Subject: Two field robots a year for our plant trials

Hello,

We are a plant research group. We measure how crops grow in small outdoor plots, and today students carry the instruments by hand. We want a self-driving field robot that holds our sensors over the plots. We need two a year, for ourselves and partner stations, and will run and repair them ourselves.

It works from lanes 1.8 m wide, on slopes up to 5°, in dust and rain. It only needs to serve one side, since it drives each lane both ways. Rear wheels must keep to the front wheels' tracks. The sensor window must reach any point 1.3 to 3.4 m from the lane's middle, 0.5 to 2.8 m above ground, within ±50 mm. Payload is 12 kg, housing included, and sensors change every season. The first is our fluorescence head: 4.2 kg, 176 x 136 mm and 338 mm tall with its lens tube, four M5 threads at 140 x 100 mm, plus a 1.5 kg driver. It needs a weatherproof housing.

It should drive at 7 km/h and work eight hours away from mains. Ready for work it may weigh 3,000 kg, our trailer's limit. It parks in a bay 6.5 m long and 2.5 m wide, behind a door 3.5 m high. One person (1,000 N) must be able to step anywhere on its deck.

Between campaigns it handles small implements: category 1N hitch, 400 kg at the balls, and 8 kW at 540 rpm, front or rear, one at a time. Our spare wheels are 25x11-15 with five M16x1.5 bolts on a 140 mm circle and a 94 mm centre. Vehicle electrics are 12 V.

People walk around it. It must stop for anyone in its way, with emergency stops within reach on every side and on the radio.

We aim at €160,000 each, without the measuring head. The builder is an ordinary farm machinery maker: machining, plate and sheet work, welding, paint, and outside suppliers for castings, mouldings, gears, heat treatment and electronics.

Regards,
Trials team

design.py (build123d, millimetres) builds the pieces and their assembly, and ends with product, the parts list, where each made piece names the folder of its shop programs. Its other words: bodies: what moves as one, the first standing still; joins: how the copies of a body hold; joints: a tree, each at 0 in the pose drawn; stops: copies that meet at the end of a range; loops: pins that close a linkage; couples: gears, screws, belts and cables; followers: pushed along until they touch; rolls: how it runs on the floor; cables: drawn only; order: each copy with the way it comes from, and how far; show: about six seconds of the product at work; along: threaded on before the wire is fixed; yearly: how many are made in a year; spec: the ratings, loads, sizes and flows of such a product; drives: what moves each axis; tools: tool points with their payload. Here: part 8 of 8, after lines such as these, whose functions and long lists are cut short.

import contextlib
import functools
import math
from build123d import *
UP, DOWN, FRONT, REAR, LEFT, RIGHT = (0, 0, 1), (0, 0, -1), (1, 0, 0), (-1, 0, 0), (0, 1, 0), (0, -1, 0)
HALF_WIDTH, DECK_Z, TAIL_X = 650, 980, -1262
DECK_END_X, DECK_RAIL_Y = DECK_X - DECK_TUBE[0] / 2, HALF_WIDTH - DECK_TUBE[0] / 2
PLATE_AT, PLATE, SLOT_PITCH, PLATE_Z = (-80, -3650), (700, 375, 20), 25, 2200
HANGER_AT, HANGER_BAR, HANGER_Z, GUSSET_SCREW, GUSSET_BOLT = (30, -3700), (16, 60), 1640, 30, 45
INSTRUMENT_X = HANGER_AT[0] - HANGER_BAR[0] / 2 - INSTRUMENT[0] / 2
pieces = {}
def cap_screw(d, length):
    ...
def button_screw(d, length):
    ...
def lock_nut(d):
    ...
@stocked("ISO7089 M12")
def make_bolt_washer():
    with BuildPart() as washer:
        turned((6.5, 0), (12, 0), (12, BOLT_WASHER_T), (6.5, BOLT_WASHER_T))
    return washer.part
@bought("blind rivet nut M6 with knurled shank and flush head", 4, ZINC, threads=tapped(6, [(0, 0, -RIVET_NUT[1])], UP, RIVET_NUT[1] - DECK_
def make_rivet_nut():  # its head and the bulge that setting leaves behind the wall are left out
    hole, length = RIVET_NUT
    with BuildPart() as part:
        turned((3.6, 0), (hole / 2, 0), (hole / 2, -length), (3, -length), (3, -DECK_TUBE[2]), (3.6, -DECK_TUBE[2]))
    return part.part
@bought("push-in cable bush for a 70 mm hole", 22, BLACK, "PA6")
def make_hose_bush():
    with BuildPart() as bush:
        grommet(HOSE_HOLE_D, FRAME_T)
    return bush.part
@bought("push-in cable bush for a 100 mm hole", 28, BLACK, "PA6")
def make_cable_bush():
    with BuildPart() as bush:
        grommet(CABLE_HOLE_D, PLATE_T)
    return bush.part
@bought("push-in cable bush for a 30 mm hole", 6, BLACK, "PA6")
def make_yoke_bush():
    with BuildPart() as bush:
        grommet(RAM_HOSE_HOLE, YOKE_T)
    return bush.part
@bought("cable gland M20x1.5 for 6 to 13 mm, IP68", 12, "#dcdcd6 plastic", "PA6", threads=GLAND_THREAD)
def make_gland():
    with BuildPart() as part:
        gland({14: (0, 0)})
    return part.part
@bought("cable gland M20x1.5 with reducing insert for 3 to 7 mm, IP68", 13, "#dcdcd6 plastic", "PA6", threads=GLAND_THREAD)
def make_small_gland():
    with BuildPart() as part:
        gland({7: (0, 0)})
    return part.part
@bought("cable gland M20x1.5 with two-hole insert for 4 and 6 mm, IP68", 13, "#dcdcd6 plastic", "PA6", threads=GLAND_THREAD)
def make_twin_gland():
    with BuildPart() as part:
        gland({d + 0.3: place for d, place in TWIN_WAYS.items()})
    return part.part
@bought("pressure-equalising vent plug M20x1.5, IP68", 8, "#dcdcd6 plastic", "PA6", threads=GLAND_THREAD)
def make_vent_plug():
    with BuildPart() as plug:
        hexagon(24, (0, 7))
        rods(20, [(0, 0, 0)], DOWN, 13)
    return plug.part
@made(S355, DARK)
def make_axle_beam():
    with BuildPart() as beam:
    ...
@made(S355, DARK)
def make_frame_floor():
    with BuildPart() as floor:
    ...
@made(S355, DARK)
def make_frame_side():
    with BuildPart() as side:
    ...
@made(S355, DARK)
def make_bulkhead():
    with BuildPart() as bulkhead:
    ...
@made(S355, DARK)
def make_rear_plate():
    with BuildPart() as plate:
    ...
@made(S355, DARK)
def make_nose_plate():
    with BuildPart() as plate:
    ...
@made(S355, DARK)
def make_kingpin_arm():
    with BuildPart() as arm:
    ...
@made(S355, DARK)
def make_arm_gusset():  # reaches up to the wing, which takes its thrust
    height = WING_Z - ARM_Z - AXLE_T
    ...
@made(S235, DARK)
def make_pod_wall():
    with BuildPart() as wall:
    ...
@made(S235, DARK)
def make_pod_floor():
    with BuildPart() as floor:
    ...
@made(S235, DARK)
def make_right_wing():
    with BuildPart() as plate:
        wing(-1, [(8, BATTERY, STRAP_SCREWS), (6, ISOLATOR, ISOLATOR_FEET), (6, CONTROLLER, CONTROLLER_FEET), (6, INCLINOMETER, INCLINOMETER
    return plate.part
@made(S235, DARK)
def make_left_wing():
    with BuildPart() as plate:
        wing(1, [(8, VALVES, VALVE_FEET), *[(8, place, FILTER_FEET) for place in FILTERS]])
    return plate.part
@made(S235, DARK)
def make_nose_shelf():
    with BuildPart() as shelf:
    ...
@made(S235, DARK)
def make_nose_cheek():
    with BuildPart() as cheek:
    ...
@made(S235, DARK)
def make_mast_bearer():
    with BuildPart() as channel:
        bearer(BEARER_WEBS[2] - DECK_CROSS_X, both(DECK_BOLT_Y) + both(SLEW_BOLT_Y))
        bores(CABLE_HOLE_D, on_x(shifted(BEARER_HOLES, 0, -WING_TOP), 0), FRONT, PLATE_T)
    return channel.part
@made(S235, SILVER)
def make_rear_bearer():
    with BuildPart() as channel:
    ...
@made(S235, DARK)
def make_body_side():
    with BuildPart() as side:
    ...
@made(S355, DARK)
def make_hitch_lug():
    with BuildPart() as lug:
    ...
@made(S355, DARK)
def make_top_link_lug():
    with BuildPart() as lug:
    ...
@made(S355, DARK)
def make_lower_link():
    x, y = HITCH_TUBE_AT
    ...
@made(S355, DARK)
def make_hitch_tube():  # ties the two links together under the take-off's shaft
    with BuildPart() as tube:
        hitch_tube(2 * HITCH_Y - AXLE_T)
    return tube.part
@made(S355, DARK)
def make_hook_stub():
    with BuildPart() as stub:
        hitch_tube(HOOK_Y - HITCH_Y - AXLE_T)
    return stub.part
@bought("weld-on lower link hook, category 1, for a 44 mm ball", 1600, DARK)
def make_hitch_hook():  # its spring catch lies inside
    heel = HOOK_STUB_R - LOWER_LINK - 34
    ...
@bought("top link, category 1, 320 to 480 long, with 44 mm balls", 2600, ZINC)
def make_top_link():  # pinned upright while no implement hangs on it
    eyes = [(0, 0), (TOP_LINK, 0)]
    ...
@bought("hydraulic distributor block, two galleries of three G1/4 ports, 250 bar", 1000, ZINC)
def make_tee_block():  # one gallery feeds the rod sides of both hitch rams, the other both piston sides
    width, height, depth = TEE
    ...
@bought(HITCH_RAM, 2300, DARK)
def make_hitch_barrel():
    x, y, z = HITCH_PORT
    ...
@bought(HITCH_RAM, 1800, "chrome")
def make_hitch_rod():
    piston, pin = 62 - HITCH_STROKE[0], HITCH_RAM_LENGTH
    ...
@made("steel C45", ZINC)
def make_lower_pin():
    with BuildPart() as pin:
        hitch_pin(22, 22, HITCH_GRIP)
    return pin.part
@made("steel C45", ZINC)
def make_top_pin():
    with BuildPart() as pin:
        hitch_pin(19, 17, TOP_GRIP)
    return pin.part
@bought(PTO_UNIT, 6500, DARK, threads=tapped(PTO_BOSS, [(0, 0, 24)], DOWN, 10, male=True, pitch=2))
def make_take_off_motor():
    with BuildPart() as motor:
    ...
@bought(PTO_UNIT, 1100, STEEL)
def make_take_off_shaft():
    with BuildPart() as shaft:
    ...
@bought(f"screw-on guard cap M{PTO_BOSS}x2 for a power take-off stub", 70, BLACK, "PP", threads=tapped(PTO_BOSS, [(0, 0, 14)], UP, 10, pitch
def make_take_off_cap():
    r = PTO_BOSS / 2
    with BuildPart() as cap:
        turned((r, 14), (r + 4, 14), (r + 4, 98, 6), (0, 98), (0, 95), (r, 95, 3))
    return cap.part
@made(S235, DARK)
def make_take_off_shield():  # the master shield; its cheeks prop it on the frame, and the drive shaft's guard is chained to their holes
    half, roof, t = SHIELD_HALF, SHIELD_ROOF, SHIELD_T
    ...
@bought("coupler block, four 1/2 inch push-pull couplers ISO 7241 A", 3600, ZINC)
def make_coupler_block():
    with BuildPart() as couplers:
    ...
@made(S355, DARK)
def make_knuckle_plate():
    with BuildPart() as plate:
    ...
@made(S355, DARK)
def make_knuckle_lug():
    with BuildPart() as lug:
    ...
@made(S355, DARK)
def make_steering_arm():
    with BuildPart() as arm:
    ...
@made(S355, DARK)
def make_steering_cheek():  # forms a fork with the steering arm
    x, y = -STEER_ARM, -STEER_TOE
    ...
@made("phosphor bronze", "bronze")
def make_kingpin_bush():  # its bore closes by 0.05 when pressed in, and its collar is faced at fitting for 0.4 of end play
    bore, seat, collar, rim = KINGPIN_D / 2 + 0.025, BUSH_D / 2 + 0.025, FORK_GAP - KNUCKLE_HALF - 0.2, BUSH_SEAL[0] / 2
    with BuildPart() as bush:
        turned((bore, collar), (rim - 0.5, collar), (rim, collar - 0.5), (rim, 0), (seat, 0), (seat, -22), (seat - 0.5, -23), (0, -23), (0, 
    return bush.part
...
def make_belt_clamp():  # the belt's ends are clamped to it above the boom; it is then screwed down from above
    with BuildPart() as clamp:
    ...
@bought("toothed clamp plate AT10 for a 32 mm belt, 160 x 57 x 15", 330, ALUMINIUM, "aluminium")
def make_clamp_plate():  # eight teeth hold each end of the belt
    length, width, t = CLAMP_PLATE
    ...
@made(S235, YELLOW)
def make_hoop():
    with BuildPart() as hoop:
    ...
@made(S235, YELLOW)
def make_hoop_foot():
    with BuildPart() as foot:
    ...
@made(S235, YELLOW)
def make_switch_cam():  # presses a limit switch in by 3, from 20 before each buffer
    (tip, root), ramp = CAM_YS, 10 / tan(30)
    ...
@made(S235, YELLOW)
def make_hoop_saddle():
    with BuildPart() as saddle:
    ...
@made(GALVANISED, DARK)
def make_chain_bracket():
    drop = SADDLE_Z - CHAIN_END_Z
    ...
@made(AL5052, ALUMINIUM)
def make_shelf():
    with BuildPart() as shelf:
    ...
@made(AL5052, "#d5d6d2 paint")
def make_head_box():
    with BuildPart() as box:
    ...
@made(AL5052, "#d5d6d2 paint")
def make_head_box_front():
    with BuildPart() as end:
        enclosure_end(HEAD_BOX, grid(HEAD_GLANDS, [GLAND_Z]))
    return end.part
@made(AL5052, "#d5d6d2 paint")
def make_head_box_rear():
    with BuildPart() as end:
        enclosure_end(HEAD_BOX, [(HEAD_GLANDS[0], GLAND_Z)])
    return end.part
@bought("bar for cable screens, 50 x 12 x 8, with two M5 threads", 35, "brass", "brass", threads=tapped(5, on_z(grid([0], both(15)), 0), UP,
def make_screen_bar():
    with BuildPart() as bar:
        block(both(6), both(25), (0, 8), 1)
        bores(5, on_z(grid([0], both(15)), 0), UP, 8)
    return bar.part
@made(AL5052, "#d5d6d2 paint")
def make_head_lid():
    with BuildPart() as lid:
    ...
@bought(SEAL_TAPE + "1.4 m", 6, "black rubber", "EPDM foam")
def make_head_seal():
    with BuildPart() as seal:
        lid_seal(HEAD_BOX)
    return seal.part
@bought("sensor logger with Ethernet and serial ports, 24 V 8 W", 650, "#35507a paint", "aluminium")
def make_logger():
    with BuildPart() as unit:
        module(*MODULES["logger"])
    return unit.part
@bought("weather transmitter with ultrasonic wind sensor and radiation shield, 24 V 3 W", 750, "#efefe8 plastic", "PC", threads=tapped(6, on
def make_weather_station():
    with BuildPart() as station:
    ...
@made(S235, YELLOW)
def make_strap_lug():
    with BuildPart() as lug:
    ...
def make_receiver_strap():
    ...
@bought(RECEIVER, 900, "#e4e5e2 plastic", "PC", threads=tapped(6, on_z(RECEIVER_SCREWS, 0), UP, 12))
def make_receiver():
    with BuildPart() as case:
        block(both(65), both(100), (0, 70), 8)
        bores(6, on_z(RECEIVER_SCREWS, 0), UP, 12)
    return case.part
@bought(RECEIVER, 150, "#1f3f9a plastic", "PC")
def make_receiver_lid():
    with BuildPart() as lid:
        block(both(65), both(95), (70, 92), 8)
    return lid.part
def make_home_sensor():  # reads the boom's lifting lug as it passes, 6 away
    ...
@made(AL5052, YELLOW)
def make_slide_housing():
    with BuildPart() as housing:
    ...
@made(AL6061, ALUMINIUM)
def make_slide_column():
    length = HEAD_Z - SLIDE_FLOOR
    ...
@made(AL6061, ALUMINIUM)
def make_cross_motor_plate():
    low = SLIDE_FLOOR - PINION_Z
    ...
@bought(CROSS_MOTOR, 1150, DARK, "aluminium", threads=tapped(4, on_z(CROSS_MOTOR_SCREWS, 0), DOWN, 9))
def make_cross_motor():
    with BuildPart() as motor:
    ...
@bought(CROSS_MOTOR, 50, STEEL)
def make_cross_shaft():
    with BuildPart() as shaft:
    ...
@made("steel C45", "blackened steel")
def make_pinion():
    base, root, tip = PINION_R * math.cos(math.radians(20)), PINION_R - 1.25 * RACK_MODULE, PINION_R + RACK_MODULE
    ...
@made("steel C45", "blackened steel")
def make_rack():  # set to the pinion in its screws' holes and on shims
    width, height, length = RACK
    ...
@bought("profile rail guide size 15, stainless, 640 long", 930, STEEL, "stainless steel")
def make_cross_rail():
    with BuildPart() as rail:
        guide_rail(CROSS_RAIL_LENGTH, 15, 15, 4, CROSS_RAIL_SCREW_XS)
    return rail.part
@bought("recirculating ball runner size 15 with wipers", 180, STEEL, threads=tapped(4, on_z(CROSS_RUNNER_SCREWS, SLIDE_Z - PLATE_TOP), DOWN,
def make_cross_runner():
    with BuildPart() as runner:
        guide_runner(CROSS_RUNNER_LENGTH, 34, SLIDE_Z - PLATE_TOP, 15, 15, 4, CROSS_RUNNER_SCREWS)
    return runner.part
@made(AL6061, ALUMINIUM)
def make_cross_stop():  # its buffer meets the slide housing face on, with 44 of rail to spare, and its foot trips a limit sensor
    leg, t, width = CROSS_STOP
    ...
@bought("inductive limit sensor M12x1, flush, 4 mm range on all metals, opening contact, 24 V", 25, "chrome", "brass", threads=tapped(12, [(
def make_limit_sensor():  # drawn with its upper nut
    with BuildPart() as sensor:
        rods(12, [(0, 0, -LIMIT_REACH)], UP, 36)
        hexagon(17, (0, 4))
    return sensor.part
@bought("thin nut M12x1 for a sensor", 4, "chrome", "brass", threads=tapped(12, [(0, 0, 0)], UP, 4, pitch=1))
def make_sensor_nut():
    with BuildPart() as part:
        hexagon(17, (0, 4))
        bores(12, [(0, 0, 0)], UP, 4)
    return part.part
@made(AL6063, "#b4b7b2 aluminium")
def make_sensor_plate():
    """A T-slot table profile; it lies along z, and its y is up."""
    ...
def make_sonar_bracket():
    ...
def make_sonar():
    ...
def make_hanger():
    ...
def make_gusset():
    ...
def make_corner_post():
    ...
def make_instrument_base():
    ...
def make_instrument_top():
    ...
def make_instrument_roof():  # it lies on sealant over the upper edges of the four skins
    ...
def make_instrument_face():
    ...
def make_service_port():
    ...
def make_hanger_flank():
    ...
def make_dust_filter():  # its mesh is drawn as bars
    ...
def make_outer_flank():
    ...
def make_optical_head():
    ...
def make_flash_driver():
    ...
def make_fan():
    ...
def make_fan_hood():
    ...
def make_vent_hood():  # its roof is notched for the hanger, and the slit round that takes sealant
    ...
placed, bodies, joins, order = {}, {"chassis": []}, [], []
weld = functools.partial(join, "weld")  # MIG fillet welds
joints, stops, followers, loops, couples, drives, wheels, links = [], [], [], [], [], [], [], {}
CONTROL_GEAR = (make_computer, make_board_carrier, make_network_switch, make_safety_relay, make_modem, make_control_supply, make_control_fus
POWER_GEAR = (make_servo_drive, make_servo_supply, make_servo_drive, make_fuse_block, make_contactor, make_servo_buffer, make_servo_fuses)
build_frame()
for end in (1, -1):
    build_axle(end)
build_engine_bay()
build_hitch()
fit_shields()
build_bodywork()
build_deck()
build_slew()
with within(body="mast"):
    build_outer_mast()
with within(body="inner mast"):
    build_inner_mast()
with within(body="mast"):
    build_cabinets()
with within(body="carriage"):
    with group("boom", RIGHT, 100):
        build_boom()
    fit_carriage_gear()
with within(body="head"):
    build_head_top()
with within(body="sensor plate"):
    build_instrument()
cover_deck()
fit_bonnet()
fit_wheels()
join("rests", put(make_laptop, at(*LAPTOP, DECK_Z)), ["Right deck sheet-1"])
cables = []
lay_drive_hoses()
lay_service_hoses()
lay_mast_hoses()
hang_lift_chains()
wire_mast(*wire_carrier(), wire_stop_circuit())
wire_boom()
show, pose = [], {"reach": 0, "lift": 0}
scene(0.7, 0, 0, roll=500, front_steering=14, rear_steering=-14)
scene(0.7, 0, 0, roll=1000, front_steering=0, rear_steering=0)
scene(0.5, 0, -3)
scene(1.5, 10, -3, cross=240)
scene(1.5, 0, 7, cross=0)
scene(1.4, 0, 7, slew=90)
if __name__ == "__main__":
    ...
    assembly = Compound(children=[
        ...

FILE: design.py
        *[place * make_receiver_strap() for place in placed["Receiver strap"]],  # Receiver strap
        *[place * make_home_sensor() for place in placed["Home sensor"]],  # Home sensor
        *[place * make_sonar_bracket() for place in placed["Sonar bracket"]],  # Sonar bracket
        *[place * button_screw(6, 12)() for place in placed["Button screw M6x12"]],  # Button screw M6x12
        *[place * make_sonar() for place in placed["Sonar"]],  # Sonar
        *[place * make_hanger() for place in placed["Hanger"]],  # Hanger
        *[place * make_gusset() for place in placed["Gusset"]],  # Gusset
        *[place * cap_screw(8, 40)() for place in placed["Cap screw M8x40"]],  # Cap screw M8x40
        *[place * cap_screw(6, 25)() for place in placed["Cap screw M6x25"]],  # Cap screw M6x25
        *[place * make_instrument_base() for place in placed["Instrument base"]],  # Instrument base
        *[place * make_corner_post() for place in placed["Corner post"]],  # Corner post
        *[place * make_optical_head() for place in placed["Optical head"]],  # Optical head
        *[place * button_screw(5, 16)() for place in placed["Button screw M5x16"]],  # Button screw M5x16
        *[place * make_instrument_top() for place in placed["Instrument top"]],  # Instrument top
        *[place * make_instrument_roof() for place in placed["Instrument roof"]],  # Instrument roof
        *[place * make_service_port() for place in placed["Service port"]],  # Service port
        *[place * make_outer_flank() for place in placed["Outer flank"]],  # Outer flank
        *[place * make_flash_driver() for place in placed["Flash driver"]],  # Flash driver
        *[place * make_hanger_flank() for place in placed["Hanger flank"]],  # Hanger flank
        *[place * make_dust_filter() for place in placed["Dust filter"]],  # Dust filter
        *[place * button_screw(4, 8)() for place in placed["Button screw M4x8"]],  # Button screw M4x8
        *[place * button_screw(4, 10)() for place in placed["Button screw M4x10"]],  # Button screw M4x10
        *[place * button_screw(3, 8)() for place in placed["Button screw M3x8"]],  # Button screw M3x8
        *[place * lock_nut(6)() for place in placed["Lock nut M6"]],  # Lock nut M6
        *[place * make_instrument_face() for place in placed["Instrument face"]],  # Instrument face
        *[place * make_fan() for place in placed["Fan"]],  # Fan
        *[place * make_fan_hood() for place in placed["Fan hood"]],  # Fan hood
        *[place * make_vent_hood() for place in placed["Vent hood"]],  # Vent hood
        *[place * cap_screw(4, 50)() for place in placed["Cap screw M4x50"]],  # Cap screw M4x50
        *[place * make_right_deck_sheet() for place in placed["Right deck sheet"]],  # Right deck sheet
        *[place * make_left_deck_sheet() for place in placed["Left deck sheet"]],  # Left deck sheet
        *[place * button_screw(6, 20)() for place in placed["Button screw M6x20"]],  # Button screw M6x20
        *[place * make_hose_guide() for place in placed["Hose guide"]],  # Hose guide
        *[place * make_whip_antenna() for place in placed["Whip antenna"]],  # Whip antenna
        *[place * make_radio_receiver() for place in placed["Radio receiver"]],  # Radio receiver
        *[place * make_hood() for place in placed["Hood"]],  # Hood
        *[place * make_nut_plate() for place in placed["Nut plate"]],  # Nut plate
        *[place * make_hood_hatch() for place in placed["Hood hatch"]],  # Hood hatch
        *[place * make_right_fender() for place in placed["Right fender"]],  # Right fender
        *[place * make_arch_panel() for place in placed["Arch panel"]],  # Arch panel
        *[place * make_fender_bracket() for place in placed["Fender bracket"]],  # Fender bracket
        *[place * make_left_fender() for place in placed["Left fender"]],  # Left fender
        *[place * make_rim() for place in placed["Rim"]],  # Rim
        *[place * make_tyre() for place in placed["Tyre"]],  # Tyre
        *[place * make_wheel_bolt() for place in placed["Wheel bolt"]],  # Wheel bolt
        *[place * make_laptop() for place in placed["Laptop"]],  # Laptop
    ])

product = {
    "name": "Field phenotyping robot",
    "yearly": 2,
    "pieces": pieces,
    "bodies": bodies,
    "joins": joins,
    "joints": joints,
    "stops": stops,
    "followers": followers,
    "loops": loops,
    "couples": couples,
    "drives": drives,
    "tools": [{"on": "Sensor plate-1", "at": [INSTRUMENT_X, HANGER_AT[1], PLATE_Z], "payload_kg": 12}],
    "rolls": {"along": FRONT, "wheels": wheels},
    "cables": cables,
    "order": order,
    "show": show,
    "spec": {
        "grams": 2240000, "size": [3000, None, None], "volts": 12,
        "mates": [["Wheel hub-1", "PCD 140"]],
        "loads": [{"on": "Sensor plate-1", "newtons": 120, "way": DOWN, "at": [INSTRUMENT_X, HANGER_AT[1], PLATE_Z]},
                  {"on": "Left deck sheet-1", "newtons": 1000, "way": DOWN, "at": [SPINE_X, DECK_RAIL_Y / 2, DECK_Z]}],
    },
}
